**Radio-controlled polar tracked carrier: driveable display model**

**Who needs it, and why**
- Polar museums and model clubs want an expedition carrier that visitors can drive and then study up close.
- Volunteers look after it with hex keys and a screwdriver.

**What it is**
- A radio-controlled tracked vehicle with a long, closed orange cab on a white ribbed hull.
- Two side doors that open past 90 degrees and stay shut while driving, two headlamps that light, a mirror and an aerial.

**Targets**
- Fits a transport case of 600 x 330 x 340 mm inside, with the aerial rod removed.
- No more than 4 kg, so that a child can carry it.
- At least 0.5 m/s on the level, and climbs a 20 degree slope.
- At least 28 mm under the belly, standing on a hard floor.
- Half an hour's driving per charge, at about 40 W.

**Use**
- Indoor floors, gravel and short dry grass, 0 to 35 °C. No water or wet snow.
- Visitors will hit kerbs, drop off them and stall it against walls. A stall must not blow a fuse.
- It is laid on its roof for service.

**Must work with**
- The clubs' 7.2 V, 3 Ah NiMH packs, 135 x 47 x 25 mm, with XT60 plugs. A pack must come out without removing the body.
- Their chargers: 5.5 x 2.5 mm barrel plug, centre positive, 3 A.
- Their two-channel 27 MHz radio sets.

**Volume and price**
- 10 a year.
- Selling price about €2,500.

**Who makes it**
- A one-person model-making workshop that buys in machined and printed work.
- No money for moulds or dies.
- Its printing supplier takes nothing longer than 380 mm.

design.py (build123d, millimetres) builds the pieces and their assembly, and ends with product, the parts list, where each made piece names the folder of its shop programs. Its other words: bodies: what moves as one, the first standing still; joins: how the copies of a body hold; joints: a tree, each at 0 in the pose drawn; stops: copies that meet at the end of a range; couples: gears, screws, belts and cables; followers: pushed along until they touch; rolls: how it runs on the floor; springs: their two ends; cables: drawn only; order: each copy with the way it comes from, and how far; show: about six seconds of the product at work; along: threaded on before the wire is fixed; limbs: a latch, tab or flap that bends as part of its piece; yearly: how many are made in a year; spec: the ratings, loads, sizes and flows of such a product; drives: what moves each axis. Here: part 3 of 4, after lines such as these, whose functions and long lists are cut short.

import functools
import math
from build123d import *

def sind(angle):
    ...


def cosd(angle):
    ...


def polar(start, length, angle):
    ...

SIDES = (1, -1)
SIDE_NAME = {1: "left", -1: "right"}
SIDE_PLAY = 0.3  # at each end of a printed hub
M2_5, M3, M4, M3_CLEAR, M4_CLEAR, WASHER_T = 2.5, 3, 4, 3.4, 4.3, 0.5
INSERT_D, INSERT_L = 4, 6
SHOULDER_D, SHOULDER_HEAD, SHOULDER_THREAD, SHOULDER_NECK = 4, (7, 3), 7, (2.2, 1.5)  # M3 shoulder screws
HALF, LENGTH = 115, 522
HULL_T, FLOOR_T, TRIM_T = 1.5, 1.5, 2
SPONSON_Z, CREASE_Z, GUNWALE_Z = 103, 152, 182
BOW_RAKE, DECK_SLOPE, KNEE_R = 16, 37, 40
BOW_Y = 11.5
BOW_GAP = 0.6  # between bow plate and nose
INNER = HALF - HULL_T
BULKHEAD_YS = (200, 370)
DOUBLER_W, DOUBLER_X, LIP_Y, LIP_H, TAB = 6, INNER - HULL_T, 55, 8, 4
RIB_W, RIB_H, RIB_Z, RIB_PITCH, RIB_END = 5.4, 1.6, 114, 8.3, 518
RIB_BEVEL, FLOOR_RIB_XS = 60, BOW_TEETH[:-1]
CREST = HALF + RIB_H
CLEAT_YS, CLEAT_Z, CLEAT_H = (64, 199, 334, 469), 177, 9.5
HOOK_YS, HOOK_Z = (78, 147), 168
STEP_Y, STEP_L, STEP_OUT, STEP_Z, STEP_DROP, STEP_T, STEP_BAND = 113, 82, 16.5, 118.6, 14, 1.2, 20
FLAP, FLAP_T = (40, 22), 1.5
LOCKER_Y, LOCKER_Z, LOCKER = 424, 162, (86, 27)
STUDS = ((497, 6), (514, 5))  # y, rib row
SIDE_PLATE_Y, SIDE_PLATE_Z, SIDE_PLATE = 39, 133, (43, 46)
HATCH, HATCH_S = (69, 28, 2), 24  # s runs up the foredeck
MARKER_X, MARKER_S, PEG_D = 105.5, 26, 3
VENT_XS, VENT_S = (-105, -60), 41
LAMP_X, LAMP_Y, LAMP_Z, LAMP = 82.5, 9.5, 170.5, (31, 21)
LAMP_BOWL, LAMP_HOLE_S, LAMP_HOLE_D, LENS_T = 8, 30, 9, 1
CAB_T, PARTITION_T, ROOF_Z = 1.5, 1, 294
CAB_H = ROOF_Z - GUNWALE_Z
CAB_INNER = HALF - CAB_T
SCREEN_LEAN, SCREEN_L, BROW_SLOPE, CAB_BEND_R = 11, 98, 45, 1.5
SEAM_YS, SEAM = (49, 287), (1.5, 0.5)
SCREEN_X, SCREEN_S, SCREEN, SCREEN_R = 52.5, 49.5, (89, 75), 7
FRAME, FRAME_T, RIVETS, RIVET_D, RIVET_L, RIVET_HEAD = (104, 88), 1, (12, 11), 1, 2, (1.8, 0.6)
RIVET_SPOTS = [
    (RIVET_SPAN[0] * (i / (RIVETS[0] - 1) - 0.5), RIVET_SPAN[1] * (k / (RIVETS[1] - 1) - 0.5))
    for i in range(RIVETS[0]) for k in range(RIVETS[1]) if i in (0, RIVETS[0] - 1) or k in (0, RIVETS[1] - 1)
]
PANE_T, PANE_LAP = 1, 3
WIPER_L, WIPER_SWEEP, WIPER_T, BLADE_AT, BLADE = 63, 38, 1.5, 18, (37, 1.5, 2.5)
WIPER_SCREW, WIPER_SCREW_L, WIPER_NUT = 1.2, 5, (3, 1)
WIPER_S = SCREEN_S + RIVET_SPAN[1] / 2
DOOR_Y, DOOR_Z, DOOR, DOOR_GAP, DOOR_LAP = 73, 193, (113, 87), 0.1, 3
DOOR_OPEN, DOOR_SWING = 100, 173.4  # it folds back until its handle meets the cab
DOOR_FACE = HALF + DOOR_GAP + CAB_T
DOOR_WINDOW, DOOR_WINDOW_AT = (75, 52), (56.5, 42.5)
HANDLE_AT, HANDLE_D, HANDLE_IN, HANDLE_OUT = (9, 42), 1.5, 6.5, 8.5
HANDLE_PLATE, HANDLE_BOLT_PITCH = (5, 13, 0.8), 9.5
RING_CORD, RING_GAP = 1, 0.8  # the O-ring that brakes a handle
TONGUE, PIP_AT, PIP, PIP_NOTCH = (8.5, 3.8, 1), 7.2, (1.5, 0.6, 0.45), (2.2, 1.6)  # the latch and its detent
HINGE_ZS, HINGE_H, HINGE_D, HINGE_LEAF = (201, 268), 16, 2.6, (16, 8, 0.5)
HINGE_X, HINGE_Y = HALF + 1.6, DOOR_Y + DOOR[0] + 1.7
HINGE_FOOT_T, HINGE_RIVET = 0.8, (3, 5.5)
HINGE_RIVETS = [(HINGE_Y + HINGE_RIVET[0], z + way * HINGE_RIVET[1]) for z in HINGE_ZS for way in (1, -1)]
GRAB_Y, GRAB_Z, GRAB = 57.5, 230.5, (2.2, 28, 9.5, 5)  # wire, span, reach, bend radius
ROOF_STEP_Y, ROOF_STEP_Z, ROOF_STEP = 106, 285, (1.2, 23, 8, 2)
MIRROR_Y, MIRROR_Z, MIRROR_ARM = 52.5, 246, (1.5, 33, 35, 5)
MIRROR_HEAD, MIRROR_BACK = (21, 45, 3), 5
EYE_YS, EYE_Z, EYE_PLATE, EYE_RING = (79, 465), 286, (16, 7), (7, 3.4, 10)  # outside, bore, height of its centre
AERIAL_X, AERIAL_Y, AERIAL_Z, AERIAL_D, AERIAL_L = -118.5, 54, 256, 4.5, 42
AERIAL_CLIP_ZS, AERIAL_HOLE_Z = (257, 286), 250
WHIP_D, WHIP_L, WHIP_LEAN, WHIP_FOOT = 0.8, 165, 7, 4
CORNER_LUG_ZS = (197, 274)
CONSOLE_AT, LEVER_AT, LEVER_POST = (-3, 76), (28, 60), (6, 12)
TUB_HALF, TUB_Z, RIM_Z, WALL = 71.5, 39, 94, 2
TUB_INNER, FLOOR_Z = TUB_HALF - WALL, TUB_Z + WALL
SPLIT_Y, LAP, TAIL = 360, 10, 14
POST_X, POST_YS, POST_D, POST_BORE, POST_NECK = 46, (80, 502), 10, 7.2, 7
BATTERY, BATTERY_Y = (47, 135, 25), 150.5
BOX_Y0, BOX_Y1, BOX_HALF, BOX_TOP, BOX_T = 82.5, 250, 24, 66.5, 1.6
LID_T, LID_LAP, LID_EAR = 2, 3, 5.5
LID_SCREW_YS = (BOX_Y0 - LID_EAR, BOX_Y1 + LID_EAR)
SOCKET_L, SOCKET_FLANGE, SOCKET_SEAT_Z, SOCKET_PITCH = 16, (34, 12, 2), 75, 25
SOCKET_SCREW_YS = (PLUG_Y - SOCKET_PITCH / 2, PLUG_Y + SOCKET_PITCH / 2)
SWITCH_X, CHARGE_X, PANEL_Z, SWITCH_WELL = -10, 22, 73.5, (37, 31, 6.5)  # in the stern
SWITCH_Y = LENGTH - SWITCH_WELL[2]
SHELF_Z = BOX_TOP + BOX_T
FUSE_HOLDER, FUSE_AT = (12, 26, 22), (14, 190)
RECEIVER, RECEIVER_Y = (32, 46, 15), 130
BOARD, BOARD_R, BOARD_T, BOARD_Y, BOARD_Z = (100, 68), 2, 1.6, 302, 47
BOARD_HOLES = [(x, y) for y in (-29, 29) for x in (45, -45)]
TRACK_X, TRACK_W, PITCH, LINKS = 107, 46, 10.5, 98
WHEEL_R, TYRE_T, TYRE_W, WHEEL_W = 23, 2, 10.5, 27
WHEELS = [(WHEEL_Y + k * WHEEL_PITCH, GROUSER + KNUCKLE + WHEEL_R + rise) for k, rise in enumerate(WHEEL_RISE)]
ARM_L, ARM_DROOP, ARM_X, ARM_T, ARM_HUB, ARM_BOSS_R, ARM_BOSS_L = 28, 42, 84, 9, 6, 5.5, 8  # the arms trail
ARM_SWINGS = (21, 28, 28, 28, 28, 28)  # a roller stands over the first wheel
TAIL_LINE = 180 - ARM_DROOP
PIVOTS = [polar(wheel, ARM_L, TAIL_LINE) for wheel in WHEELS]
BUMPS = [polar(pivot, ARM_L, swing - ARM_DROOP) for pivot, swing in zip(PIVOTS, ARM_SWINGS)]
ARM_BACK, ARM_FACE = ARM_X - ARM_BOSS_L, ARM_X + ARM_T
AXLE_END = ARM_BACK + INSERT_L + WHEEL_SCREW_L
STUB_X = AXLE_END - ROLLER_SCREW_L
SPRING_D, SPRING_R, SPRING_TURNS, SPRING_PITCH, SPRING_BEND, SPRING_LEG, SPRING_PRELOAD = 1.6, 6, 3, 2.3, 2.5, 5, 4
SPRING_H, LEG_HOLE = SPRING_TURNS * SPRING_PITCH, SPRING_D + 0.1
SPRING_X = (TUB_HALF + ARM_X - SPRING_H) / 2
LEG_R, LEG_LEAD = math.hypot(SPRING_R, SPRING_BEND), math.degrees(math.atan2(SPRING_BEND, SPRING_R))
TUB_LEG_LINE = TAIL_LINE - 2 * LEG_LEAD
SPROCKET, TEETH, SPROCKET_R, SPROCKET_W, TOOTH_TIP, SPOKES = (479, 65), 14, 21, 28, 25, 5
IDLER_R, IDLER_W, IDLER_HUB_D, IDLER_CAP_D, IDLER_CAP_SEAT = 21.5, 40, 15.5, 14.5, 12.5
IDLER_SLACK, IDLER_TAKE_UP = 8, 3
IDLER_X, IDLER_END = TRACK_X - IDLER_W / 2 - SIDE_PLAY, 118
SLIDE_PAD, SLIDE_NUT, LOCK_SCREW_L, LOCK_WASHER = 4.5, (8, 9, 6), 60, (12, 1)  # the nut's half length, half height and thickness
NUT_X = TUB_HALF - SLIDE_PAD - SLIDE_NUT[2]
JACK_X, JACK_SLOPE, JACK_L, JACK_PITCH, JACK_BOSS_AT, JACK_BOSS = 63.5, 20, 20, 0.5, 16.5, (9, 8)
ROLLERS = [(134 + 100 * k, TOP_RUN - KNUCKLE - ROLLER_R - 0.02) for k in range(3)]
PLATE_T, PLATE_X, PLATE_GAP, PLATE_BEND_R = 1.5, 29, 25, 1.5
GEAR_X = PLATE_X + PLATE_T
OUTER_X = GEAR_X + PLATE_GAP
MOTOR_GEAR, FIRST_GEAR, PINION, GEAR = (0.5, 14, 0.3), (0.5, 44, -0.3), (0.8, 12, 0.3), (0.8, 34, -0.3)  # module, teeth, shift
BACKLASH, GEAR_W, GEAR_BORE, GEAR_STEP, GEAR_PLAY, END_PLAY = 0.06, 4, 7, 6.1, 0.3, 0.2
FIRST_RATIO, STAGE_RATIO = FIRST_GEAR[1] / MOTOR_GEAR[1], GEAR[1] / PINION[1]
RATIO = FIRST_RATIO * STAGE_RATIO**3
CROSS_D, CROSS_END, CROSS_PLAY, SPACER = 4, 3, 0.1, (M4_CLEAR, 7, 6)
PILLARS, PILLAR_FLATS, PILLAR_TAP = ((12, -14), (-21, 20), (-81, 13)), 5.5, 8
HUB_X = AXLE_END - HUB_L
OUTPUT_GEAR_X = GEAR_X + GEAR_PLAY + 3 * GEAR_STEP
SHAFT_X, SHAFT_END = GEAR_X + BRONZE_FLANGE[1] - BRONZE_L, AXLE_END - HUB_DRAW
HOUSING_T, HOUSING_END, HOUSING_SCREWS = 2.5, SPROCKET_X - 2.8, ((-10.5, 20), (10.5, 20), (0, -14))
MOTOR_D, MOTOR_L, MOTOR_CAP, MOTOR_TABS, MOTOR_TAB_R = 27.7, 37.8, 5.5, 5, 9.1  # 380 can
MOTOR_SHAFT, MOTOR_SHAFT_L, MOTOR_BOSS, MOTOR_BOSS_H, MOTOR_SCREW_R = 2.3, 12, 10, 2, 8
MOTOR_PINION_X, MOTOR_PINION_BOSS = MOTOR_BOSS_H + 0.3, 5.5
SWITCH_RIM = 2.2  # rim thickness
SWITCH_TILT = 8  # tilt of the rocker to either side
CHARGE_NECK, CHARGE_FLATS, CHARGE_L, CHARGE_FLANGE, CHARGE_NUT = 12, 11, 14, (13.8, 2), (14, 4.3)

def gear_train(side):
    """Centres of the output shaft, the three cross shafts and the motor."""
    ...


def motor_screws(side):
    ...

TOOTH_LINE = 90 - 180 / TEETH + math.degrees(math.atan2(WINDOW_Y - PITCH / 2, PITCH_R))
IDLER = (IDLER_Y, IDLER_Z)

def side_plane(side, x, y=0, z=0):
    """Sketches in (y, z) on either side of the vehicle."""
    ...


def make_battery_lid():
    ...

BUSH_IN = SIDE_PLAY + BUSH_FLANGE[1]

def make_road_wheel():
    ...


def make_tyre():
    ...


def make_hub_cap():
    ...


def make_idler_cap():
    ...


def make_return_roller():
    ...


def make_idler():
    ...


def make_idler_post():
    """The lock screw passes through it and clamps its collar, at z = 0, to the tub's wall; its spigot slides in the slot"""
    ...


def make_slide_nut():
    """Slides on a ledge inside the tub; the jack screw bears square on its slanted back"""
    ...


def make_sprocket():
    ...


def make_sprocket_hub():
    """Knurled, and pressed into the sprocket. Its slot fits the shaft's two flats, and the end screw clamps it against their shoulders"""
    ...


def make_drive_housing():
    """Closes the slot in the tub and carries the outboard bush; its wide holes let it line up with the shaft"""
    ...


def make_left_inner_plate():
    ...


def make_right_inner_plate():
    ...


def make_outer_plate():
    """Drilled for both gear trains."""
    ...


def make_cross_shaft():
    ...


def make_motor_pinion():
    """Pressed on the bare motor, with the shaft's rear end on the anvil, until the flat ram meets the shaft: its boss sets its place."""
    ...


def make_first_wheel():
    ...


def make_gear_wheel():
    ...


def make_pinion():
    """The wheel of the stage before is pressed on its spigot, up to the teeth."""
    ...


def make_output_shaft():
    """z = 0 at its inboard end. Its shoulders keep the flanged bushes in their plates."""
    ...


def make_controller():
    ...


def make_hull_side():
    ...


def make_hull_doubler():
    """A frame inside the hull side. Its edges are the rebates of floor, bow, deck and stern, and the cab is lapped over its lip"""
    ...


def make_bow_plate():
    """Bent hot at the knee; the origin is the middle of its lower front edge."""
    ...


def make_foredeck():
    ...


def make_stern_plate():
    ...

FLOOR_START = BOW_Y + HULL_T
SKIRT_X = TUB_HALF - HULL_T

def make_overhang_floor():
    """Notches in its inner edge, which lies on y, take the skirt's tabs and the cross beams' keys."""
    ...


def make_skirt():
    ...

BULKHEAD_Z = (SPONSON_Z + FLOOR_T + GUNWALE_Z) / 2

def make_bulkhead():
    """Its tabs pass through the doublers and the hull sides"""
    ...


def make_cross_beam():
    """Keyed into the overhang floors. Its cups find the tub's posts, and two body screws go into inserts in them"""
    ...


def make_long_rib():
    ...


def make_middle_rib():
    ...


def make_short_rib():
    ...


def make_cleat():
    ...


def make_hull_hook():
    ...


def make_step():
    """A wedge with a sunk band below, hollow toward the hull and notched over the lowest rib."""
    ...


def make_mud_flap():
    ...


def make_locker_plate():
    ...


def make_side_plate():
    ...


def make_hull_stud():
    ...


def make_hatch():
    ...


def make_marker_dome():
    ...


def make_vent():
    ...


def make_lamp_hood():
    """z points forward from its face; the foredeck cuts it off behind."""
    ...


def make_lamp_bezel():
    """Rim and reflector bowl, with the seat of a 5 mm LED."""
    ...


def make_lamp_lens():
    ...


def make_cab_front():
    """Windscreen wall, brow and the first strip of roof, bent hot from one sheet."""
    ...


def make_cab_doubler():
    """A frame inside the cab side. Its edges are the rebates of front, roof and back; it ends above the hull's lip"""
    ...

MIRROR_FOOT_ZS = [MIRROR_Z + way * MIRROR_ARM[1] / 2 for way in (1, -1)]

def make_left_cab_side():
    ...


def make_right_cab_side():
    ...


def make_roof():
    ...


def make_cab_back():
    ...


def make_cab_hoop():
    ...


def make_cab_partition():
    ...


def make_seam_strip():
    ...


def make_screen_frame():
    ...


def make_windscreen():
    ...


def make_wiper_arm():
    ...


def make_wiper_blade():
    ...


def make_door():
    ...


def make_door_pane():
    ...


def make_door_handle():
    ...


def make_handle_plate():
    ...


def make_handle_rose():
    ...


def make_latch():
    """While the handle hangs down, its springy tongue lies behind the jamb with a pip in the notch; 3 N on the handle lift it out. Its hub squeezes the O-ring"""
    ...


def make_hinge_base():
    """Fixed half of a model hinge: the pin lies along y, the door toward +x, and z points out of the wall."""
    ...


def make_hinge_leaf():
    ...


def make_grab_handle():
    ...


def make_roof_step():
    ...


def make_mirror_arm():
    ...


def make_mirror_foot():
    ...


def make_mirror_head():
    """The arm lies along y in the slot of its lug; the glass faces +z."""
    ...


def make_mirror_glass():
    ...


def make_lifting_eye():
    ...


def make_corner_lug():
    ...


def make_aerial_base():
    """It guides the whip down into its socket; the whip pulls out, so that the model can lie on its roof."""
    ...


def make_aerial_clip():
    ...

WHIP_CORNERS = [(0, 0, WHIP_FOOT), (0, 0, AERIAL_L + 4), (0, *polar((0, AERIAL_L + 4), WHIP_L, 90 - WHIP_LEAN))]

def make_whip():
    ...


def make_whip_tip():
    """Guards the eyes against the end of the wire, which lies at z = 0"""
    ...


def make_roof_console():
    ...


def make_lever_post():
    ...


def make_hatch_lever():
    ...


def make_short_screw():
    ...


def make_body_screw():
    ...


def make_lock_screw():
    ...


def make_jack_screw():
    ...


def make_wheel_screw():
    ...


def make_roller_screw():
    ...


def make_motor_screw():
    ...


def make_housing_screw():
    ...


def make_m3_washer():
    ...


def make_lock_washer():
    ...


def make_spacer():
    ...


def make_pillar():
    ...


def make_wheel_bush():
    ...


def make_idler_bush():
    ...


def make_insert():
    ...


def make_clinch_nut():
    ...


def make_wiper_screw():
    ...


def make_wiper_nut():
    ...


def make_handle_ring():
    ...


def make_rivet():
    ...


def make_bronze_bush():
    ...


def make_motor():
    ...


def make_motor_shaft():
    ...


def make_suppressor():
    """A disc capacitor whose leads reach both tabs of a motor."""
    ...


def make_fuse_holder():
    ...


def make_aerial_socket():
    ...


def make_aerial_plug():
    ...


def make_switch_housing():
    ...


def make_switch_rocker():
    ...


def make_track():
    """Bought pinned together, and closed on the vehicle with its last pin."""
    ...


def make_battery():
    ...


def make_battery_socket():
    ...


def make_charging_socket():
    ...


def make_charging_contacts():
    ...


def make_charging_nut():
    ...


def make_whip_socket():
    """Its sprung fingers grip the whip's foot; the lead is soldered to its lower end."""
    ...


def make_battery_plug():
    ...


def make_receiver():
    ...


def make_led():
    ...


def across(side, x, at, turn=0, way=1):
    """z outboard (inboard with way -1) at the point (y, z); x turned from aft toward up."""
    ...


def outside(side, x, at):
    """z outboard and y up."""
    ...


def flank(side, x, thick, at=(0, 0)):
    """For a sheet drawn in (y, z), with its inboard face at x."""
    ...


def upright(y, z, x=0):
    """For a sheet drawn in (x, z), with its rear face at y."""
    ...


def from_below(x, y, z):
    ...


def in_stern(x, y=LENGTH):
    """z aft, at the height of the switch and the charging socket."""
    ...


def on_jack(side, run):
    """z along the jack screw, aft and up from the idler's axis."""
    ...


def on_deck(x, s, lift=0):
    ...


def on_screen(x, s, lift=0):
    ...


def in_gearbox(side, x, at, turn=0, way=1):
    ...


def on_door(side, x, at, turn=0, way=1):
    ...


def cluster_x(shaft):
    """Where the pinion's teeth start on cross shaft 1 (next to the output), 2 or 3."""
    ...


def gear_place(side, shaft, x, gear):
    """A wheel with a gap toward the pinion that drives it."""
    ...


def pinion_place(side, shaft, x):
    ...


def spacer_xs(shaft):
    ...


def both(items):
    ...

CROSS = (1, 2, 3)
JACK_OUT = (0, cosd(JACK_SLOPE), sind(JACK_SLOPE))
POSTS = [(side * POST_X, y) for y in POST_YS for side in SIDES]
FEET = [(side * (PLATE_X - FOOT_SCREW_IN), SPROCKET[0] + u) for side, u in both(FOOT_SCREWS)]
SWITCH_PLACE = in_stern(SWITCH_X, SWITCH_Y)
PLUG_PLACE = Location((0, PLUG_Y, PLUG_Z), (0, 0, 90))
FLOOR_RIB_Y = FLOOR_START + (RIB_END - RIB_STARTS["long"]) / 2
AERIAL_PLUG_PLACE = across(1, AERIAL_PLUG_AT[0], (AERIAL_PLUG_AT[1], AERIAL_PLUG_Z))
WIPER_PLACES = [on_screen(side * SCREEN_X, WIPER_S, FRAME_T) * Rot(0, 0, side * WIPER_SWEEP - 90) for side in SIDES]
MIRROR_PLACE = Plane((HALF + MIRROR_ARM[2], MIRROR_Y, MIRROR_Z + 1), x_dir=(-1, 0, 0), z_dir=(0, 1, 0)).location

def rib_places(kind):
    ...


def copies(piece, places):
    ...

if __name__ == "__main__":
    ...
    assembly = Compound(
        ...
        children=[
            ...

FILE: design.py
            *copies(make_insert(), [across(side, ARM_BACK, at, 0, -1) for side, at in both(WHEELS)]),  # Arm insert
            *copies(make_wheel_screw(), [across(side, ARM_BACK + INSERT_L, at) for side, at in both(WHEELS)]),  # Wheel screw
            *copies(make_road_wheel(), [across(side, TRACK_X, at) for side, at in both(WHEELS)]),  # Road wheel
            *copies(make_tyre(), [across(side, TRACK_X + way * (WHEEL_W / 2 - TYRE_W), at, 0, way) for side, at in both(WHEELS) for way in (1, -1)]),  # Tyre
            *copies(make_wheel_bush(), [across(side, x, at, 0, way) for side, at in both(WHEELS) for x, way in ((AXLE_END - BUSH_IN, 1), (ARM_FACE + BUSH_IN, -1))]),  # Wheel bush
            *copies(make_idler_bush(), [across(side, x, IDLER, 0, way) for side in SIDES for x, way in ((IDLER_END - SIDE_PLAY, -1), (IDLER_X + SIDE_PLAY, 1))]),  # Idler bush
            *copies(make_hub_cap(), [across(side, TRACK_X + WHEEL_W / 2, at) for side, at in both(WHEELS) + both([SPROCKET])]),  # Hub cap
            *copies(make_return_roller(), [across(side, STUB_X + SIDE_PLAY, at) for side, at in both(ROLLERS)]),  # Return roller
            *copies(make_insert(), [across(side, STUB_X, at) for side, at in both(ROLLERS)]),  # Roller insert
            *copies(make_roller_screw(), [across(side, STUB_X, at) for side, at in both(ROLLERS)]),  # Roller screw
            *copies(make_idler_post(), [across(side, TUB_HALF, IDLER) for side in SIDES]),  # Idler post
            *copies(make_lock_washer(), [across(side, IDLER_END, IDLER) for side in SIDES]),  # Lock washer
            *copies(make_lock_screw(), [across(side, IDLER_END + LOCK_WASHER[1], IDLER) for side in SIDES]),  # Lock screw
            *copies(make_slide_nut(), [flank(side, NUT_X, SLIDE_NUT[2], IDLER) for side in SIDES]),  # Slide nut
            *copies(make_insert(), [on_jack(side, JACK_BOSS_AT) * Rot(180, 0, 0) for side in SIDES]),  # Jack insert
            *copies(make_jack_screw(), [on_jack(side, SLIDE_NUT[0] + JACK_L) for side in SIDES]),  # Jack screw

            *copies(make_idler(), [across(side, TRACK_X, IDLER, 20) for side in SIDES]),  # Idler
            *copies(make_idler_cap(), [across(side, TRACK_X + IDLER_W / 2, IDLER) for side in SIDES]),  # Idler cap
            *copies(make_sprocket(), [across(side, TRACK_X, SPROCKET, TOOTH_LINE) for side in SIDES]),  # Sprocket
            *copies(make_sprocket_hub(), [across(side, HUB_X, SPROCKET, TOOTH_LINE) for side in SIDES]),  # Sprocket hub
            *copies(make_m3_washer(), [across(side, AXLE_END, SPROCKET) for side in SIDES]),  # Sprocket washer
            *copies(make_short_screw(), [across(side, AXLE_END + WASHER_T, SPROCKET) for side in SIDES]),  # Sprocket screw
            *copies(make_track(), [Pos(side * TRACK_X) for side in SIDES]),  # Track
            side_plane(1, PLATE_X, *SPROCKET).location * make_left_inner_plate(),  # Left inner plate-1
            side_plane(-1, PLATE_X, *SPROCKET).location * make_right_inner_plate(),  # Right inner plate-1
            *copies(make_outer_plate(), [flank(side, OUTER_X, PLATE_T, SPROCKET) for side in SIDES]),  # Outer plate
            *copies(make_pillar(), [in_gearbox(side, GEAR_X, at) for side, at in both(PILLARS)]),  # Pillar
            *copies(make_short_screw(), [in_gearbox(side, x, at, 0, way) for x, way in ((PLATE_X, -1), (OUTER_X + PLATE_T, 1)) for side, at in both(PILLARS)]),  # Pillar screw
            *copies(make_clinch_nut(), [Pos(*foot, FLOOR_Z + PLATE_T) for foot in FEET]),  # Foot nut
            *copies(make_m3_washer(), [from_below(*foot, TUB_Z) for foot in FEET]),  # Foot washer
            *copies(make_short_screw(), [from_below(*foot, TUB_Z - WASHER_T) for foot in FEET]),  # Foot screw
            *copies(make_cross_shaft(), [in_gearbox(side, GEAR_X + CROSS_PLAY, gear_train(side)[shaft]) for side, shaft in both(CROSS)]),  # Cross shaft
            *copies(make_spacer(), [in_gearbox(side, x, gear_train(side)[shaft]) for side, shaft in both(CROSS) for x in spacer_xs(shaft)]),  # Spacer
            *copies(make_pinion(), [pinion_place(side, shaft, cluster_x(shaft)) for side, shaft in both(CROSS)]),  # Pinion
            *copies(make_gear_wheel(), [gear_place(side, shaft, cluster_x(shaft) - GEAR_W if shaft else OUTPUT_GEAR_X, GEAR) for side, shaft in both(range(3))]),  # Gear wheel
            *copies(make_first_wheel(), [gear_place(side, 3, cluster_x(3) - GEAR_W, FIRST_GEAR) for side in SIDES]),  # First wheel
            *copies(make_motor_pinion(), [pinion_place(side, 4, PLATE_X + MOTOR_PINION_X) for side in SIDES]),  # Motor pinion
            *copies(make_motor(), [pinion_place(side, 4, PLATE_X) * Rot(0, 0, 90) for side in SIDES]),  # Motor
            *copies(make_motor_shaft(), [pinion_place(side, 4, PLATE_X) for side in SIDES]),  # Motor shaft
            *copies(make_suppressor(), [pinion_place(side, 4, PLATE_X - MOTOR_L - MOTOR_TABS + 1) * Rot(0, 0, 90) for side in SIDES]),  # Suppressor
            *copies(make_motor_screw(), [in_gearbox(side, GEAR_X, at) for side in SIDES for at in motor_screws(side)]),  # Motor screw
            *copies(make_output_shaft(), [across(side, SHAFT_X, SPROCKET, TOOTH_LINE) for side in SIDES]),  # Output shaft
            *copies(make_bronze_bush(), [across(side, x, SPROCKET, 0, way) for side, (x, way) in both([(GEAR_X, 1), (OUTER_X, -1), (HOUSING_END, 1)])]),  # Bronze bush
            *copies(make_drive_housing(), [outside(side, TUB_HALF, SPROCKET) for side in SIDES]),  # Drive housing
            *copies(make_m3_washer(), [in_gearbox(side, TUB_HALF + HOUSING_T, at) for side, at in both(HOUSING_SCREWS)]),  # Housing washer
            *copies(make_housing_screw(), [in_gearbox(side, TUB_HALF + HOUSING_T + WASHER_T, at) for side, at in both(HOUSING_SCREWS)]),  # Housing screw
            Pos(0, BOARD_Y, BOARD_Z) * make_controller(),  # Controller-1
            *copies(make_short_screw(), [Pos(x, BOARD_Y + y, BOARD_Z + BOARD_T) for x, y in BOARD_HOLES]),  # Board screw
            *copies(make_insert(), [Pos(x, BOARD_Y + y, BOARD_Z) for x, y in BOARD_HOLES] + [from_below(0, y, TUB_Z + LID_T) for y in LID_SCREW_YS] + [from_below(x, y, RIM_Z) for x, y in POSTS]),  # Insert
            SWITCH_PLACE * make_switch_housing(),  # Switch-1
            SWITCH_PLACE * make_switch_rocker(),  # Switch rocker-1
            in_stern(CHARGE_X) * make_charging_socket(),  # Charging socket-1
            in_stern(CHARGE_X) * make_charging_contacts(),  # Charging contacts-1
            in_stern(CHARGE_X) * make_charging_nut(),  # Charging nut-1
            Pos(0, RECEIVER_Y, SHELF_Z) * make_receiver(),  # Receiver-1
            Pos(*FUSE_AT, SHELF_Z) * make_fuse_holder(),  # Main fuse-1
            AERIAL_PLUG_PLACE * make_aerial_socket(),  # Aerial socket-1
            AERIAL_PLUG_PLACE * make_aerial_plug(),  # Aerial plug-1
            Pos(0, BATTERY_Y, TUB_Z + LID_T) * make_battery(),  # Battery-1
            PLUG_PLACE * make_battery_socket(),  # Battery socket-1
            *copies(make_insert(), [Pos(0, y, SOCKET_SEAT_Z) for y in SOCKET_SCREW_YS]),  # Socket insert
            *copies(make_short_screw(), [Pos(0, y, SOCKET_SEAT_Z + SOCKET_FLANGE[2]) for y in SOCKET_SCREW_YS]),  # Socket screw
            PLUG_PLACE * make_battery_plug(),  # Battery plug-1
            Pos(0, (BOX_Y0 + BOX_Y1) / 2, TUB_Z) * make_battery_lid(),  # Battery lid-1
            *copies(make_short_screw(), [from_below(0, y, TUB_Z) for y in LID_SCREW_YS]),  # Lid screw
            *copies(make_body_screw(), [from_below(x, y, RIM_Z - POST_NECK) for x, y in POSTS]),  # Body screw
            *copies(make_hull_side(), [flank(side, INNER, HULL_T, (0, SPONSON_Z)) for side in SIDES]),  # Hull side
            *copies(make_hull_doubler(), [flank(side, DOUBLER_X, HULL_T, (0, SPONSON_Z)) for side in SIDES]),  # Hull doubler
            Pos(0, BOW_Y, RIM_Z + BOW_GAP) * make_bow_plate(),  # Bow plate-1
            on_deck(0, 0, -HULL_T) * make_foredeck(),  # Foredeck-1
            upright(LENGTH, RIM_Z) * make_stern_plate(),  # Stern plate-1
            *copies(make_overhang_floor(), [Location((side * SKIRT_X, FLOOR_START, SPONSON_Z + FLOOR_T * (side < 0)), (0, 90 - 90 * side, 0)) for side in SIDES]),  # Overhang floor
            *copies(make_long_rib(), [Plane((side * x, FLOOR_RIB_Y, SPONSON_Z), x_dir=(0, 0, -1), z_dir=(0, -1, 0)).location for side, x in both(FLOOR_RIB_XS)]),  # Floor rib
            *copies(make_skirt(), [flank(side, SKIRT_X, HULL_T, (FLOOR_START, RIM_Z)) for side in SIDES]),  # Skirt
            *copies(make_mud_flap(), [upright(LENGTH - HULL_T, SPONSON_Z, side * (TUB_HALF + FLAP[0] / 2)) for side in SIDES]),  # Mud flap
            *copies(make_bulkhead(), [upright(y, BULKHEAD_Z) for y in BULKHEAD_YS]),  # Bulkhead
            *copies(make_cross_beam(), [Pos(0, y, RIM_Z) for y in POST_YS]),  # Cross beam
            *copies(make_long_rib(), rib_places("long")),  # Long rib
            *copies(make_middle_rib(), rib_places("middle")),  # Middle rib
            *copies(make_short_rib(), rib_places("short")),  # Short rib
            *copies(make_cleat(), [outside(side, HALF, (y, CLEAT_Z)) for side, y in both(CLEAT_YS)]),  # Cleat
            *copies(make_hull_hook(), [outside(side, CREST, (y, HOOK_Z)) for side, y in both(HOOK_YS)]),  # Hull hook
            *copies(make_step(), [outside(side, HALF, (STEP_Y, STEP_Z)) for side in SIDES]),  # Step
            *copies(make_locker_plate(), [outside(side, CREST, (LOCKER_Y, LOCKER_Z)) for side in SIDES]),  # Locker plate
            outside(-1, CREST, (SIDE_PLATE_Y, SIDE_PLATE_Z)) * make_side_plate(),  # Side plate-1
            *copies(make_hull_stud(), [outside(side, CREST, (y, RIB_Z + row * RIB_PITCH)) for side, (y, row) in both(STUDS)]),  # Hull stud
            on_deck(0, HATCH_S) * make_hatch(),  # Hatch-1
            *copies(make_marker_dome(), [on_deck(side * MARKER_X, MARKER_S) for side in SIDES]),  # Marker dome
            *copies(make_vent(), [on_deck(x, VENT_S) for x in VENT_XS]),  # Vent
            *copies(make_lamp_hood(), [upright(LAMP_Y, LAMP_Z, side * LAMP_X) for side in SIDES]),  # Lamp hood
            *copies(make_lamp_bezel(), [upright(LAMP_Y, LAMP_Z, side * LAMP_X) for side in SIDES]),  # Lamp bezel
            *copies(make_lamp_lens(), [upright(LAMP_Y, LAMP_Z, side * LAMP_X) for side in SIDES]),  # Lamp lens
            *copies(make_led(), [upright(LAMP_Y + LAMP_BOWL + 1, LAMP_Z, side * LAMP_X) for side in SIDES]),  # LED
            Pos(0, 0, GUNWALE_Z) * make_cab_front(),  # Cab front-1
            flank(1, CAB_INNER, CAB_T, (0, GUNWALE_Z)) * make_left_cab_side(),  # Left cab side-1
            flank(-1, CAB_INNER, CAB_T, (0, GUNWALE_Z)) * make_right_cab_side(),  # Right cab side-1
            *copies(make_cab_doubler(), [flank(side, DOUBLER_X, CAB_T, (0, GUNWALE_Z)) for side in SIDES]),  # Cab doubler
            Pos(0, SEAM_YS[0], ROOF_Z - CAB_T) * make_roof(),  # Roof-1
            upright(LENGTH, GUNWALE_Z) * make_cab_back(),  # Cab back-1
            upright(SEAM_YS[0] + CAB_T / 2, GUNWALE_Z) * make_cab_hoop(),  # Cab hoop-1
            upright(SEAM_YS[1] + PARTITION_T / 2, GUNWALE_Z) * make_cab_partition(),  # Cab partition-1
            *copies(make_seam_strip(), [outside(side, HALF, (y, GUNWALE_Z + CAB_H / 2)) for side, y in both(SEAM_YS)]),  # Seam strip
            *copies(make_screen_frame(), [on_screen(side * SCREEN_X, SCREEN_S) for side in SIDES]),  # Screen frame
            *copies(make_windscreen(), [on_screen(side * SCREEN_X, SCREEN_S, -CAB_T - PANE_T) for side in SIDES]),  # Windscreen
            *copies(make_rivet(), [on_screen(side * SCREEN_X + x, SCREEN_S + s, FRAME_T) for side, (x, s) in both(RIVET_SPOTS)]),  # Rivet
            *copies(make_wiper_arm(), WIPER_PLACES),  # Wiper arm
            *copies(make_wiper_blade(), [place * Pos(BLADE_AT + BLADE[0] / 2, 0, -BLADE[2] / 2) for place in WIPER_PLACES]),  # Wiper blade
            *copies(make_wiper_screw(), [on_screen(side * SCREEN_X, WIPER_S, FRAME_T + WIPER_T) for side in SIDES]),  # Wiper screw
            *copies(make_wiper_nut(), [on_screen(side * SCREEN_X, WIPER_S, -CAB_T - WIPER_NUT[1]) for side in SIDES]),  # Wiper nut
            *copies(make_door(), [flank(side, HALF + DOOR_GAP, CAB_T, (DOOR_Y, DOOR_Z)) for side in SIDES]),  # Door
            *copies(make_door_pane(), [on_door(side, HALF + DOOR_GAP, DOOR_WINDOW_AT, 0, -1) for side in SIDES]),  # Door pane
            *copies(make_door_handle(), [on_door(side, DOOR_FACE, HANDLE_AT, 90 - 90 * side) for side in SIDES]),  # Door handle
            *copies(make_handle_plate(), [on_door(side, DOOR_FACE, HANDLE_AT) for side in SIDES]),  # Handle plate
            *copies(make_handle_rose(), [on_door(side, DOOR_FACE + HANDLE_PLATE[2], HANDLE_AT) for side in SIDES]),  # Handle rose
            *copies(make_latch(), [on_door(side, HALF, HANDLE_AT, 180, -1) for side in SIDES]),  # Latch
            *copies(make_handle_ring(), [on_door(side, HALF + DOOR_GAP - RING_GAP / 2, HANDLE_AT) for side in SIDES]),  # Handle ring
            *copies(make_hinge_base(), [across(side, HINGE_X, (HINGE_Y, z), 180) for side, z in both(HINGE_ZS)]),  # Hinge base
            *copies(make_hinge_leaf(), [across(side, HINGE_X, (HINGE_Y, z), 180) for side, z in both(HINGE_ZS)]),  # Hinge leaf
            *copies(make_rivet(), [across(side, HALF + HINGE_FOOT_T, at) for side, at in both(HINGE_RIVETS)]),  # Hinge rivet
            *copies(make_grab_handle(), [across(side, HALF, (GRAB_Y, GRAB_Z), 90) for side in SIDES]),  # Grab handle
            *copies(make_roof_step(), [across(side, HALF, (ROOF_STEP_Y, ROOF_STEP_Z)) for side in SIDES]),  # Roof step
            *copies(make_lifting_eye(), [outside(side, HALF, (y, EYE_Z)) for side, y in both(EYE_YS)]),  # Lifting eye
            *copies(make_corner_lug(), [across(side, HALF, (LENGTH - 6, z)) for side, z in both(CORNER_LUG_ZS)]),  # Corner lug
            across(1, HALF, (MIRROR_Y, MIRROR_Z), 90) * make_mirror_arm(),  # Mirror arm-1
            *copies(make_mirror_foot(), [outside(1, HALF, (MIRROR_Y, z)) for z in MIRROR_FOOT_ZS]),  # Mirror foot
            MIRROR_PLACE * make_mirror_head(),  # Mirror head-1
            MIRROR_PLACE * Pos(0, 0, MIRROR_BACK + MIRROR_HEAD[2] - PANE_T) * make_mirror_glass(),  # Mirror glass-1
            Pos(AERIAL_X, AERIAL_Y, AERIAL_Z) * make_aerial_base(),  # Aerial base-1
            *copies(make_aerial_clip(), [Pos(AERIAL_X, AERIAL_Y, z) for z in AERIAL_CLIP_ZS]),  # Aerial clip
            Pos(AERIAL_X, AERIAL_Y, AERIAL_Z) * make_whip_socket(),  # Whip socket-1
            Pos(AERIAL_X, AERIAL_Y, AERIAL_Z) * make_whip(),  # Whip-1
            Pos(AERIAL_X, AERIAL_Y, AERIAL_Z) * Location(WHIP_CORNERS[-1], (-WHIP_LEAN, 0, 0)) * make_whip_tip(),  # Whip tip-1
            from_below(*CONSOLE_AT, ROOF_Z - CAB_T) * make_roof_console(),  # Roof console-1
            from_below(*LEVER_AT, ROOF_Z - CAB_T) * make_lever_post(),  # Lever post-1
            from_below(*LEVER_AT, ROOF_Z - CAB_T - LEVER_POST[1]) * make_hatch_lever(),  # Hatch lever-1
        ]
    )

WHITE, ORANGE, DARK, BLACK, GREY = "#e8e0d0 paint", "#d4480f paint", "#3a3a36 paint", "black plastic", "#70747a paint"


def made(material, finish, *names):
    return {name: {"folder": name.lower().replace(" ", "_"), "material": material, "finish": finish} for name in names}


def bought(what, *names, **more):
    return {name: {"bought": what, **more} for name in names}


def thread(male, d, pitch, start, end):
    return {"male": male, "d": d, "pitch": pitch, "from": [0, 0, start], "to": [0, 0, end]}


MOTOR_NAME, SWITCH_NAME = "small brushed DC motor 380, 7.2 V, 22000 rpm", "rectangular rocker switch 31 x 25, cut-out 28.5 x 22, 1-pole, 16 A"
CHARGE_NAME, SHOULDER_THREADS = "DC barrel socket, panel 5.5 x 2.5, M12, 24 V 5 A", [thread(True, M3, 0.5, -SHOULDER_NECK[1], -SHOULDER_THREAD)]
PIECES = {
    **made("PA12", DARK, "Tub front", "Tub rear", "Swing arm", "Drive housing"),
    **made("PA12", WHITE, "Nose", "Road wheel", "Idler", "Sprocket", "Lamp hood"),
    **made("PA12", GREY, "Lamp bezel"),
    **made("PA12", "white plastic", "Cross beam", "Latch"),
    **made("ABS", WHITE, "Tow eye", "Hull side", "Bow plate", "Foredeck", "Stern plate", "Long rib", "Middle rib", "Short rib", "Cleat"),
    **made("ABS", DARK, "Battery lid", "Overhang floor", "Skirt", "Mud flap"),
    "Floor rib": {"folder": "long_rib", "material": "ABS", "finish": DARK},
    **made("ABS", "grey plastic", "Bulkhead", "Hull doubler", "Cab doubler", "Cab hoop", "Cab partition"),
    **made("ABS", ORANGE, "Cab front", "Left cab side", "Right cab side", "Roof", "Cab back", "Seam strip", "Door", "Lifting eye", "Screen frame"),
    **made("ABS", BLACK, "Wiper arm", "Hatch lever", "Lever post"),
    **made("resin", WHITE, "Hull hook", "Step", "Locker plate", "Side plate", "Hull stud", "Hatch"),
    **made("resin", ORANGE, "Corner lug", "Aerial clip"),
    **made("resin", GREY, "Marker dome", "Vent", "Mirror head", "Mirror foot", "Handle plate", "Handle rose", "Roof console"),
    **made("resin", "black paint", "Aerial base", "Whip tip"),
    **made("acrylic", "clear", "Windscreen", "Door pane", "Lamp lens"),
    **made("stainless steel 304", "polished stainless steel", "Mirror glass"),
    **made("acetal (POM)", "#e8e0d0 plastic", "Hub cap", "Idler cap"),
    **made("acetal (POM)", BLACK, "Return roller"),
    **made("rubber EPDM", "black rubber", "Tyre", "Wiper blade"),
    **made("stainless spring steel 301", "stainless steel", "Left spring", "Right spring"),
    **made("spring steel", "nickel steel", "Whip"),
    **made("stainless steel 304", "stainless steel", "Door handle", "Mirror arm"),
    **made("stainless steel 303", "stainless steel", "Output shaft", "Cross shaft"),
    **made("alloy steel 42CrMo4", "nickel steel", "Axle"),  # from quenched and tempered bar
    **made("steel C45", "blackened steel", "Idler post"),
    **made("brass C260", ORANGE, "Grab handle", "Roof step"),
    **made("brass C360", "brass", "Pinion", "Motor pinion", "Sprocket hub"),
    **made("steel C45", "blackened steel", "First wheel", "Gear wheel"),
    **made("aluminium 5052-H32", "aluminium", "Left inner plate", "Right inner plate", "Outer plate", "Slide nut"),
    **made("FR4", "green", "Controller"),
    # Axle, wheel, roller, sprocket, pillar, foot and motor screws are set with threadlocker
    **bought("flanged button head screw ISO 7380-2 M3x6", "Axle screw", material="alloy steel 10.9", finish="blackened steel", grams=0.6, threads=[thread(True, M3, 0.5, 0, -6)]),
    **bought("shoulder screw 4 x 35, M3, 12.9", "Wheel screw", material="alloy steel 12.9", finish="blackened steel", grams=4.6, threads=SHOULDER_THREADS),
    **bought("shoulder screw 4 x 25, M3, 12.9", "Roller screw", material="alloy steel 12.9", finish="zinc steel", grams=3.6, threads=SHOULDER_THREADS),
    **bought("ISO7380 M3x6", "Sprocket screw", "Pillar screw", "Foot screw", "Board screw", "Lid screw", "Socket screw"),
    **bought("ISO7380 M3x12", "Body screw"),
    **bought("ISO4762 M4x60", "Lock screw"),
    **bought("ISO4762 M3x20", "Jack screw"),
    **bought("ISO7380 M2.5x4", "Motor screw"),
    **bought("TAPPING 2.9x13", "Housing screw"),
    **bought("ISO7089 M3", "Sprocket washer", "Foot washer", "Housing washer"),
    **bought("large or penny washer ISO7093 M4, 12 x 1, zinc steel", "Lock washer", material="mild steel", finish="zinc steel", grams=0.8),
    **bought("hexagon standoff M3 x 25, female-female, 5.5 across flats, brass", "Pillar", material="brass", finish="brass", grams=4.82, threads=[thread(False, M3, 0.5, 0, PILLAR_TAP), thread(False, M3, 0.5, PLATE_GAP, PLATE_GAP - PILLAR_TAP)]),
    **bought("round spacer M4 x 6, bore 4.3, outside 7, nylon", "Spacer", material="pa6", finish="natural white nylon", grams=0.16),
    **bought("flanged plain bush 4 x 5.5 x 6, flange 9.5, plastic", "Wheel bush", material="filled pa6 with solid lubricant", finish="dark grey plastic", grams=0.15),
    **bought("wrapped composite bush 8 x 10 x 8", "Idler bush", material="mild steel strip with sintered bronze and PTFE lining", finish="tin-plated steel", grams=1.7),
    **bought("INSERT M3x6", "Insert", "Arm insert", "Roller insert", "Jack insert", "Socket insert"),
    **bought("CLINCH M3", "Foot nut"),
    **bought("cheese head screw DIN 84 M1.2x5", "Wiper screw", material="stainless steel 304", finish="stainless steel", grams=0.07, threads=[thread(True, WIPER_SCREW, 0.25, 0, -WIPER_SCREW_L)]),
    **bought("hexagon nut DIN 934 M1.2", "Wiper nut", material="brass C360", finish="brass", grams=0.06, threads=[thread(False, WIPER_SCREW, 0.25, 0, WIPER_NUT[1])]),
    **bought("ORING 1.5x1", "Handle ring"),
    **bought("round head rivet DIN 660 1 x 2", "Rivet", material="aluminium", finish=ORANGE, grams=0.01),
    **bought("round head rivet DIN 660 1 x 2", "Hinge rivet", material="aluminium", finish=GREY, grams=0.01),
    **bought("LED 5", "LED", finish="clear"),
    **bought("flanged sintered bush 6 x 10 x 6, flange 14 x 2", "Bronze bush", material="sintered bronze SINT-A50, oil-soaked", finish="bronze", grams=3),
    **bought(MOTOR_NAME, "Motor", material="steel", finish="zinc steel", grams=70.2, threads=[{"male": False, "d": 2.5, "pitch": 0.45, "from": [x, 0, 0], "to": [x, 0, -3]} for x in (MOTOR_SCREW_R, -MOTOR_SCREW_R)]),
    **bought(MOTOR_NAME, "Motor shaft", material="steel", finish="steel", grams=0.5),
    **bought("ceramic disc capacitor 100 nF 50 V", "Suppressor", material="copper", finish="#c8862a plastic", grams=0.2),
    **bought("in-line holder with mini blade fuse 15 A", "Main fuse", material="PA6", finish=BLACK, grams=7),
    **bought("1-pole crimp socket 2.54", "Aerial socket", material="PA6", finish=BLACK, grams=0.2),
    **bought("1-pole crimp plug 2.54", "Aerial plug", material="PA6", finish=BLACK, grams=0.2),
    **bought(SWITCH_NAME, "Switch", material="pa66", finish=BLACK, grams=9.4),
    **bought(SWITCH_NAME, "Switch rocker", material="pa66", finish=BLACK, grams=3.1),
    **bought("NiMH battery pack 7.2 V 3 Ah, 6 x sub-C, 135 x 47 x 25", "Battery", material="steel", finish="#20409a plastic", grams=320),
    **bought("1:16 model tank track, chain of 98 links on steel pins, 46 wide, pitch 10.5", "Track", material="acetal (POM)", finish=BLACK, grams=215),
    **bought(CHARGE_NAME, "Charging socket", material="pa6, glass-filled", finish=BLACK, grams=2.01, threads=[thread(True, CHARGE_NECK, 1, -CHARGE_L, 0)]),
    **bought(CHARGE_NAME, "Charging contacts", material="brass, nickel-plated", finish="nickel", grams=0.55),
    **bought(CHARGE_NAME, "Charging nut", material="brass, nickel-plated", finish="nickel", grams=2.07, threads=[thread(False, CHARGE_NECK, 1, -WALL - CHARGE_NUT[1], -WALL)]),
    **bought("sprung contact socket for 0.8 mm pins, 2 x 8", "Whip socket", material="brass", finish="brass", grams=0.2),
    **bought("XT60 panel socket 30 A, flange with two holes 25 apart", "Battery socket", material="PA6", finish="yellow plastic", grams=4.5),
    **bought("XT60 plug 30 A", "Battery plug", material="PA6", finish="yellow plastic", grams=3.5),
    **bought("radio receiver 27 MHz, 2 channels, 5 V 20 mA", "Receiver", material="ABS", finish=BLACK, grams=18),
    **bought("model T hinge 16 x 21", "Hinge base", "Hinge leaf", material="nickel silver", finish="#70747a paint", grams=0.8),
}


def named(piece, numbers):
    return [f"{piece}-{k}" for k in numbers]


def put(names, way=None, travel=30):
    names = [names] if isinstance(names, str) else names
    return {"put": names, "from": list(way), "travel": travel} if way else {"put": names}


def hinge(name, on, at, axis=(1, 0, 0), **more):
    return {"name": name, "type": "hinge", "on": on, "moves": name, "at": list(at), "axis": list(axis), **more}


def joined(how, first, *others):
    return [[other, first, how] for other in others]


def tub_at(y):
    return "Tub front-1" if y < SPLIT_Y else "Tub rear-1"


def jack_angle(travel):
    return 360 * travel / JACK_PITCH


def spring_tip(side, pivot, line, x):
    return [side * x, *polar(pivot, LEG_R, line)]


ABOVE, BELOW, AHEAD, ASTERN = (0, 0, 1), (0, 0, -1), (0, -1, 0), (0, 1, 0)
DECK_OUT, SCREEN_OUT = (0, -sind(DECK_SLOPE), cosd(DECK_SLOPE)), (0, -cosd(SCREEN_LEAN), -sind(SCREEN_LEAN))
SCREEN_IN = tuple(-c for c in SCREEN_OUT)
bodies, joints, joins, stops, couples, springs, drives = {"frame": []}, [], [], [], [], [], []
limbs, followers = [], []
running_gear, gearboxes, hull_shell, hull_fittings, cab_shell, cab_fittings = [], [], [], [], [], []

for i, side in enumerate(SIDES):
    name, n, out, inward = SIDE_NAME[side], i + 1, (side, 0, 0), (-side, 0, 0)
    six, three, two = range(6 * i + 1, 6 * i + 7), range(3 * i + 1, 3 * i + 4), range(2 * i + 1, 2 * i + 3)
    cab_side_copy, inner_plate_copy = f"{name.capitalize()} cab side-1", f"{name.capitalize()} inner plate-1"

    for station, (k, wheel, pivot, bump, swing) in enumerate(zip(six, WHEELS, PIVOTS, BUMPS, ARM_SWINGS), 1):
        arm, road, spring = f"{name} arm {station}", f"{name} wheel {station}", f"{name.capitalize()} spring-{station}"
        tyres, bushes = named("Tyre", (2 * k - 1, 2 * k)), named("Wheel bush", (2 * k - 1, 2 * k))
        bodies[arm] = [f"Swing arm-{k}", f"Arm insert-{k}", f"Wheel screw-{k}"]
        bodies[road] = [f"Road wheel-{k}", f"Hub cap-{k}", *tyres, *bushes]
        joints += [hinge(arm, "frame", (side * ARM_X, *pivot), range=[0, swing]), hinge(road, arm, (side * TRACK_X, *wheel))]
        stops += [{"joint": arm, "at": at, "between": [f"Swing arm-{k}", tub_at(y)]} for at, (y, _) in ((0, pivot), (swing, bump))]
        springs.append({"copy": spring, "from": ["frame", spring_tip(side, pivot, TUB_LEG_LINE, SPRING_X - SPRING_BEND - SPRING_LEG)], "to": [arm, spring_tip(side, pivot, TAIL_LINE, SPRING_X + SPRING_H + SPRING_BEND + SPRING_LEG)]})
        joins += joined("press", tub_at(pivot[0]), f"Axle-{k}") + joined("press", f"Swing arm-{k}", f"Arm insert-{k}")
        joins += joined("press", f"Road wheel-{k}", *bushes, f"Hub cap-{k}") + joined("glue", f"Road wheel-{k}", *tyres)
        running_gear += [
            {"group": road, "steps": [put(f"Road wheel-{k}"), put([tyres[0], bushes[0]], out), put([tyres[1], bushes[1]], inward)]},
            {"group": arm, "steps": [put(f"Swing arm-{k}"), put(f"Arm insert-{k}", inward), put(f"@{road}", out), put(f"Wheel screw-{k}", out, 50), put(f"Hub cap-{k}", out)]},
            put(f"Axle-{k}", out, 40), put(spring, out, 40), put(f"@{arm}", out, 50), put(f"Axle screw-{k}", out),
        ]
    for station, (k, roller) in enumerate(zip(three, ROLLERS), 1):
        bodies[f"{name} roller {station}"] = [f"Return roller-{k}"]
        joints.append(hinge(f"{name} roller {station}", "frame", (side * TRACK_X, *roller)))
        joins += joined("press", "Tub front-1", f"Roller insert-{k}")

    # With the model standing on its wheels, the jack screw draws the track taut; then the lock screw clamps the post, and the jack stays as its backstop
    tensioner, jack, idler, bushes = f"{name} tensioner", f"{name} jack", f"{name} idler", named("Idler bush", two)
    bodies[tensioner] = [f"Idler post-{n}", f"Lock washer-{n}", f"Lock screw-{n}", f"Slide nut-{n}"]
    bodies[jack] = [f"Jack screw-{n}"]
    bodies[idler] = [f"Idler-{n}", f"Idler cap-{n}", *bushes]
    joints += [
        {"name": jack, "type": "screw", "on": "frame", "moves": jack, "at": [side * JACK_X, *IDLER], "axis": list(JACK_OUT), "pitch": JACK_PITCH, "range": [0, jack_angle(JACK_BOSS_AT + INSERT_L - SLIDE_NUT[0])], "comes_out": True},
        {"name": tensioner, "type": "slide", "on": "frame", "moves": tensioner, "at": [side * TUB_HALF, *IDLER], "axis": [0, 1, 0], "range": [0, IDLER_SLACK], "after": {jack: jack_angle(IDLER_SLACK)}, "holds_by": [f"Slide nut-{n}", "Tub front-1"]},
        hinge(idler, tensioner, (side * TRACK_X, *IDLER)),
    ]
    stops += [{"joint": tensioner, "at": 0, "between": [f"Idler-{n}", f"Track-{n}"]}, {"joint": tensioner, "at": IDLER_SLACK, "between": [f"Idler post-{n}", "Tub front-1"]}]
    stops.append({"joint": jack, "at": 0, "between": [f"Jack screw-{n}", f"Slide nut-{n}"]})
    joins += joined("press", f"Idler-{n}", *bushes, f"Idler cap-{n}") + joined("glue", "Tub front-1", f"Tow eye-{n}") + joined("press", "Tub front-1", f"Jack insert-{n}")
    running_gear += [
        put(f"Tow eye-{n}", out), put(named("Roller insert", three), out), put(named("Return roller", three), out), put(named("Roller screw", three), out, 40),
        put(f"Slide nut-{n}", inward, 10), put(f"Idler post-{n}", out),
        {"group": idler, "steps": [put(f"Idler-{n}"), put(bushes[0], out), put(bushes[1], inward)]}, put(f"@{idler}", out, 45),
        put(f"Lock washer-{n}", out), put(f"Lock screw-{n}", out, 75), put(f"Idler cap-{n}", out), put(f"Jack screw-{n}", JACK_OUT, 25),
    ]

    # The gear train, from the sprocket back to the motor
    shafts = [f"{name} sprocket", *[f"{name} cluster {shaft}" for shaft in CROSS], f"{name} motor"]
    wheels, pinions = [*named("Gear wheel", three), f"First wheel-{n}"], [*named("Pinion", three), f"Motor pinion-{n}"]
    bronze, spacers = named("Bronze bush", three), named("Spacer", six)
    bodies[shafts[0]] = [f"Output shaft-{n}", wheels[0], f"Sprocket-{n}", f"Sprocket hub-{n}", f"Sprocket washer-{n}", f"Sprocket screw-{n}", f"Hub cap-{n + 12}"]
    bodies.update({shafts[shaft]: [pinions[shaft - 1], wheels[shaft]] for shaft in CROSS})
    bodies[shafts[4]] = [f"Motor shaft-{n}", pinions[3]]
    joints += [hinge(shaft, "frame", (side * (GEAR_X + PLATE_GAP / 2), SPROCKET[0] + u, SPROCKET[1] + v)) for shaft, (u, v) in zip(shafts, gear_train(side))]
    couples += [{"follows": shafts[k + 1], "drive": shafts[k], "ratio": -(STAGE_RATIO if k < 3 else FIRST_RATIO), "between": [pinions[k], wheels[k]]} for k in range(4)]
    # 0.011 N m and 18,900 rpm at the motor, 0.019 N m at the controller's limit of 7 A, and four stages of 90 % each; the track slips on the ground by 0.7 N m
    drives.append({"joint": shafts[0], "by": [f"Motor-{n}", f"Motor shaft-{n}"], "rated": 0.5, "peak": 0.88, "speed": round(18900 * 6 / RATIO), "brake": False})
    joins += [[wheel, seat, "press"] for wheel, seat in zip(wheels, [f"Output shaft-{n}", *pinions])] + joined("press", f"Motor shaft-{n}", pinions[3])
    joins += joined("press", f"Sprocket-{n}", f"Sprocket hub-{n}", f"Hub cap-{n + 12}")
    joins += [[bush, seat, "press"] for bush, seat in zip(bronze, (inner_plate_copy, f"Outer plate-{n}", f"Drive housing-{n}"))]
    joins += joined("press", inner_plate_copy, *named("Foot nut", two)) + joined("solder", f"Motor-{n}", f"Suppressor-{n}")
    gearboxes += [
        *[{"group": shafts[shaft], "steps": [put(pinions[shaft - 1]), put(wheels[shaft], inward)]} for shaft in CROSS],
        {"group": f"{name} output", "steps": [put(f"Output shaft-{n}"), put(wheels[0], out, 70)]},
        {"group": f"{name} outer plate", "steps": [put(f"Outer plate-{n}"), put(bronze[1], inward)]},
        {"group": f"{name} housing", "steps": [put(f"Drive housing-{n}"), put(bronze[2], out)]},
        {"group": f"{name} motor with pinion", "steps": [put([f"Motor-{n}", f"Motor shaft-{n}"]), put(pinions[3], out), put(f"Suppressor-{n}", inward)]},
        {"group": f"{name} sprocket with hub", "steps": [put(f"Sprocket-{n}"), put(f"Sprocket hub-{n}", out)]},
        {"group": f"{name} gearbox", "steps": [
            put(inner_plate_copy), put(named("Foot nut", two), ABOVE, 70), put([bronze[0], *named("Pillar", three), *named("Cross shaft", three)], out), put(named("Pillar screw", three), inward),
            put(f"@{name} motor with pinion", inward), put(named("Motor screw", two), out),
            put(f"@{shafts[3]}", out), put([spacers[0], spacers[2], spacers[4]], out), put([spacers[1], spacers[5]], out),
            put(f"@{shafts[2]}", out), put(spacers[3], out), put(f"@{shafts[1]}", out), put(f"@{name} output", out),
            put(f"@{name} outer plate", out, 70), put(named("Pillar screw", [k + 6 for k in three]), out),
        ]},
        put(f"@{name} gearbox", ABOVE, 70), put(named("Foot washer", two), BELOW), put(named("Foot screw", two), BELOW),
        put(f"@{name} housing", out, 50), put(named("Housing washer", three), out), put(named("Housing screw", three), out),
        put(f"@{name} sprocket with hub", out), put(f"Sprocket washer-{n}", out), put(f"Sprocket screw-{n}", out), put(f"Hub cap-{n + 12}", out),
    ]

    # The track turns all the other wheels
    riders = [(idler, f"Idler-{n}"), *[(f"{name} wheel {station}", f"Tyre-{2 * k}") for station, k in enumerate(six, 1)], *[(f"{name} roller {station}", f"Return roller-{k}") for station, k in enumerate(three, 1)]]
    couples += [{"follows": joint, "drive": shafts[0], "between": [copy, f"Sprocket-{n}"], "belt": f"Track-{n}"} for joint, copy in riders]

    long_ribs, top_ribs = named("Long rib", six), [f"Middle rib-{n}", f"Short rib-{n}"]
    cleats, hooks, studs = named("Cleat", range(4 * i + 1, 4 * i + 5)), named("Hull hook", two), named("Hull stud", two)
    floor_ribs, hull_panels = named("Floor rib", three), ["Bow plate-1", "Foredeck-1", "Stern plate-1", f"Overhang floor-{n}", "Bulkhead-1", "Bulkhead-2", cab_side_copy]
    joins += joined("glue", f"Hull side-{n}", f"Hull doubler-{n}", *hull_panels, *long_ribs, *top_ribs, *cleats, f"Step-{n}") + joined("glue", f"Hull doubler-{n}", *hull_panels)
    joins += joined("glue", f"Overhang floor-{n}", f"Skirt-{n}", f"Mud flap-{n}", *floor_ribs, "Cross beam-1", "Cross beam-2", "Bulkhead-1", "Bulkhead-2", "Bow plate-1", "Stern plate-1")
    joins += joined("glue", top_ribs[0], *hooks, f"Locker plate-{n}", studs[0]) + joined("glue", top_ribs[1], *hooks, f"Locker plate-{n}") + joined("glue", long_ribs[5], studs[1])
    joins += joined("glue", "Foredeck-1", f"Marker dome-{n}", f"Vent-{n}", f"Lamp hood-{n}") + joined("glue", f"Lamp bezel-{n}", f"Lamp hood-{n}", f"Lamp lens-{n}", f"LED-{n}")
    hull_shell += [put(long_ribs + top_ribs + cleats, out), put(floor_ribs, BELOW)]
    hull_fittings += [
        put([*hooks, *studs, f"Step-{n}", f"Locker plate-{n}"], out), put([f"Marker dome-{n}", f"Vent-{n}"], DECK_OUT, 8),
        {"group": f"{name} lamp", "steps": [put(f"Lamp bezel-{n}"), put(f"Lamp lens-{n}", AHEAD), put(f"LED-{n}", ASTERN), put(f"Lamp hood-{n}", ASTERN)]}, put(f"@{name} lamp", DECK_OUT),
    ]

    door, handle, leaves, bases = f"{name} door", f"{name} handle", named("Hinge leaf", two), named("Hinge base", two)
    trim, fittings = [*named("Seam strip", two), *named("Lifting eye", two)], [*named("Corner lug", two), f"Grab handle-{n}", f"Roof step-{n}"]
    hinge_rivets, cab_panels = named("Hinge rivet", range(4 * i + 1, 4 * i + 5)), ["Cab front-1", "Roof-1", "Cab back-1", "Cab hoop-1", "Cab partition-1"]
    rivets = named("Rivet", range(i * len(RIVET_SPOTS) + 1, n * len(RIVET_SPOTS) + 1))
    bodies[door] = [f"Door-{n}", f"Door pane-{n}", f"Handle plate-{n}", *leaves]
    bodies[handle] = [f"Door handle-{n}", f"Handle rose-{n}", f"Latch-{n}", f"Handle ring-{n}"]
    joints += [
        hinge(door, "frame", (side * HINGE_X, HINGE_Y, HINGE_ZS[0]), (0, 0, side), range=[0, DOOR_SWING], after={handle: 90}, holds_by="hand"),
        hinge(handle, door, (side * DOOR_FACE, DOOR_Y + HANDLE_AT[0], DOOR_Z + HANDLE_AT[1]), holds_by=[f"Handle ring-{n}", f"Door-{n}"]),
    ]
    stops += [{"joint": door, "at": 0, "between": [f"Door-{n}", cab_side_copy]}, {"joint": door, "at": DOOR_SWING, "between": [f"Door handle-{n}", cab_side_copy]}]
    root, tongue = TONGUE[1] / 2 + 0.2, f"{name} tongue"
    limbs.append({"name": tongue, "of": f"Latch-{n}", "box": [[root, -3, 0.9], [TONGUE[0] + 1, 3, 3]], "at": [side * (CAB_INNER - TONGUE[2] / 2), DOOR_Y + HANDLE_AT[0] - root, DOOR_Z + HANDLE_AT[1]], "axis": [0, 0, -side], "range": [0, 7]})
    followers.append({"joint": tongue, "between": [tongue, cab_side_copy], "toward": -1})
    joins += joined("glue", cab_side_copy, f"Cab doubler-{n}", *cab_panels, *trim, *fittings, *bases) + joined("glue", f"Cab doubler-{n}", *cab_panels)
    joins += joined("glue", bases[0], *hinge_rivets[:2]) + joined("glue", bases[1], *hinge_rivets[2:])
    joins += joined("glue", "Cab front-1", f"Screen frame-{n}", f"Windscreen-{n}") + joined("glue", f"Screen frame-{n}", *rivets)
    joins += joined("glue", f"Wiper arm-{n}", f"Wiper blade-{n}")
    joins += joined("glue", f"Door-{n}", f"Door pane-{n}", f"Handle plate-{n}", *leaves) + joined("glue", f"Door handle-{n}", f"Handle rose-{n}", f"Latch-{n}")
    cab_shell += [put(f"Cab doubler-{n}", out), put(cab_side_copy, out), put(trim, out), put(f"Screen frame-{n}", SCREEN_OUT), put(rivets, SCREEN_OUT)]
    cab_fittings += [
        put(fittings, out),
        {"group": f"{name} wiper", "steps": [put(f"Wiper arm-{n}"), put(f"Wiper blade-{n}", SCREEN_IN)]}, put(f"@{name} wiper", SCREEN_OUT),
        put(f"Wiper screw-{n}", SCREEN_OUT), put(f"Wiper nut-{n}", SCREEN_IN, 8), {"put": [f"Windscreen-{n}"], "path": [[0, 8, 0], [0, 0, -8], [0, 150, 0], [0, 0, -110]]},
        {"group": door, "steps": [put(f"Door-{n}"), put(f"Door pane-{n}", inward)]}, put(f"@{door}", out), *[put([base, leaf], out) for base, leaf in zip(bases, leaves)],
        put(hinge_rivets, out), put(f"Handle plate-{n}", out), put(f"Handle rose-{n}", out), put(f"Door handle-{n}", out), put(f"Handle ring-{n}", inward), put(f"Latch-{n}", inward),
    ]

bodies["switch"] = ["Switch rocker-1"]
joints.append(hinge("switch", "frame", (SWITCH_X, SWITCH_Y + SWITCH_RIM / 2, PANEL_Z), BELOW, range=[0, 2 * SWITCH_TILT]))
joins += joined("glue", "Tub front-1", "Tub rear-1", "Nose-1", "Aerial socket-1") + joined("snap", "Tub rear-1", "Switch-1")
joins += joined("glue", "Tub front-1", "Receiver-1", "Main fuse-1")  # on foam tape
joins += joined("press", "Battery socket-1", "Battery plug-1") + joined("press", "Aerial socket-1", "Aerial plug-1") + joined("press", "Whip socket-1", "Whip-1")  # sprung contacts that pull apart by hand
# The knurled inserts are melted in, not pressed cold
joins += joined("press", "Tub front-1", *named("Insert", range(1, 7)), *named("Socket insert", (1, 2))) + joined("press", "Cross beam-1", "Insert-7", "Insert-8") + joined("press", "Cross beam-2", "Insert-9", "Insert-10")
joins += joined("glue", "Foredeck-1", "Hatch-1") + joined("glue", "Side plate-1", *named("Long rib", range(7, 13)))
joins += joined("glue", "Roof-1", "Cab back-1", "Cab hoop-1", "Cab partition-1", "Cab front-1", "Roof console-1", "Lever post-1") + joined("glue", "Lever post-1", "Hatch lever-1")
joins += joined("glue", "Left cab side-1", "Mirror foot-1", "Mirror foot-2") + joined("glue", "Mirror arm-1", "Mirror foot-1", "Mirror foot-2", "Mirror head-1") + joined("glue", "Mirror head-1", "Mirror glass-1")
joins += joined("glue", "Right cab side-1", "Aerial clip-1", "Aerial clip-2") + joined("glue", "Aerial base-1", "Aerial clip-1", "Aerial clip-2", "Whip socket-1") + joined("glue", "Whip-1", "Whip tip-1")

# Hull and cab are each solvent welded on bare ABS, then filled and painted as one shell. The gunwale's lap and the lands of the fittings are masked.
SHELL = (
    "Hull side", "Bow plate", "Foredeck", "Stern plate", "Overhang floor", "Skirt", "Mud flap", "Long rib", "Middle rib", "Short rib", "Cleat",
    "Cab front", "Left cab side", "Right cab side", "Roof", "Cab back", "Seam strip", "Lifting eye", "Screen frame",
)
RIGHT = (-1, 0, 0)
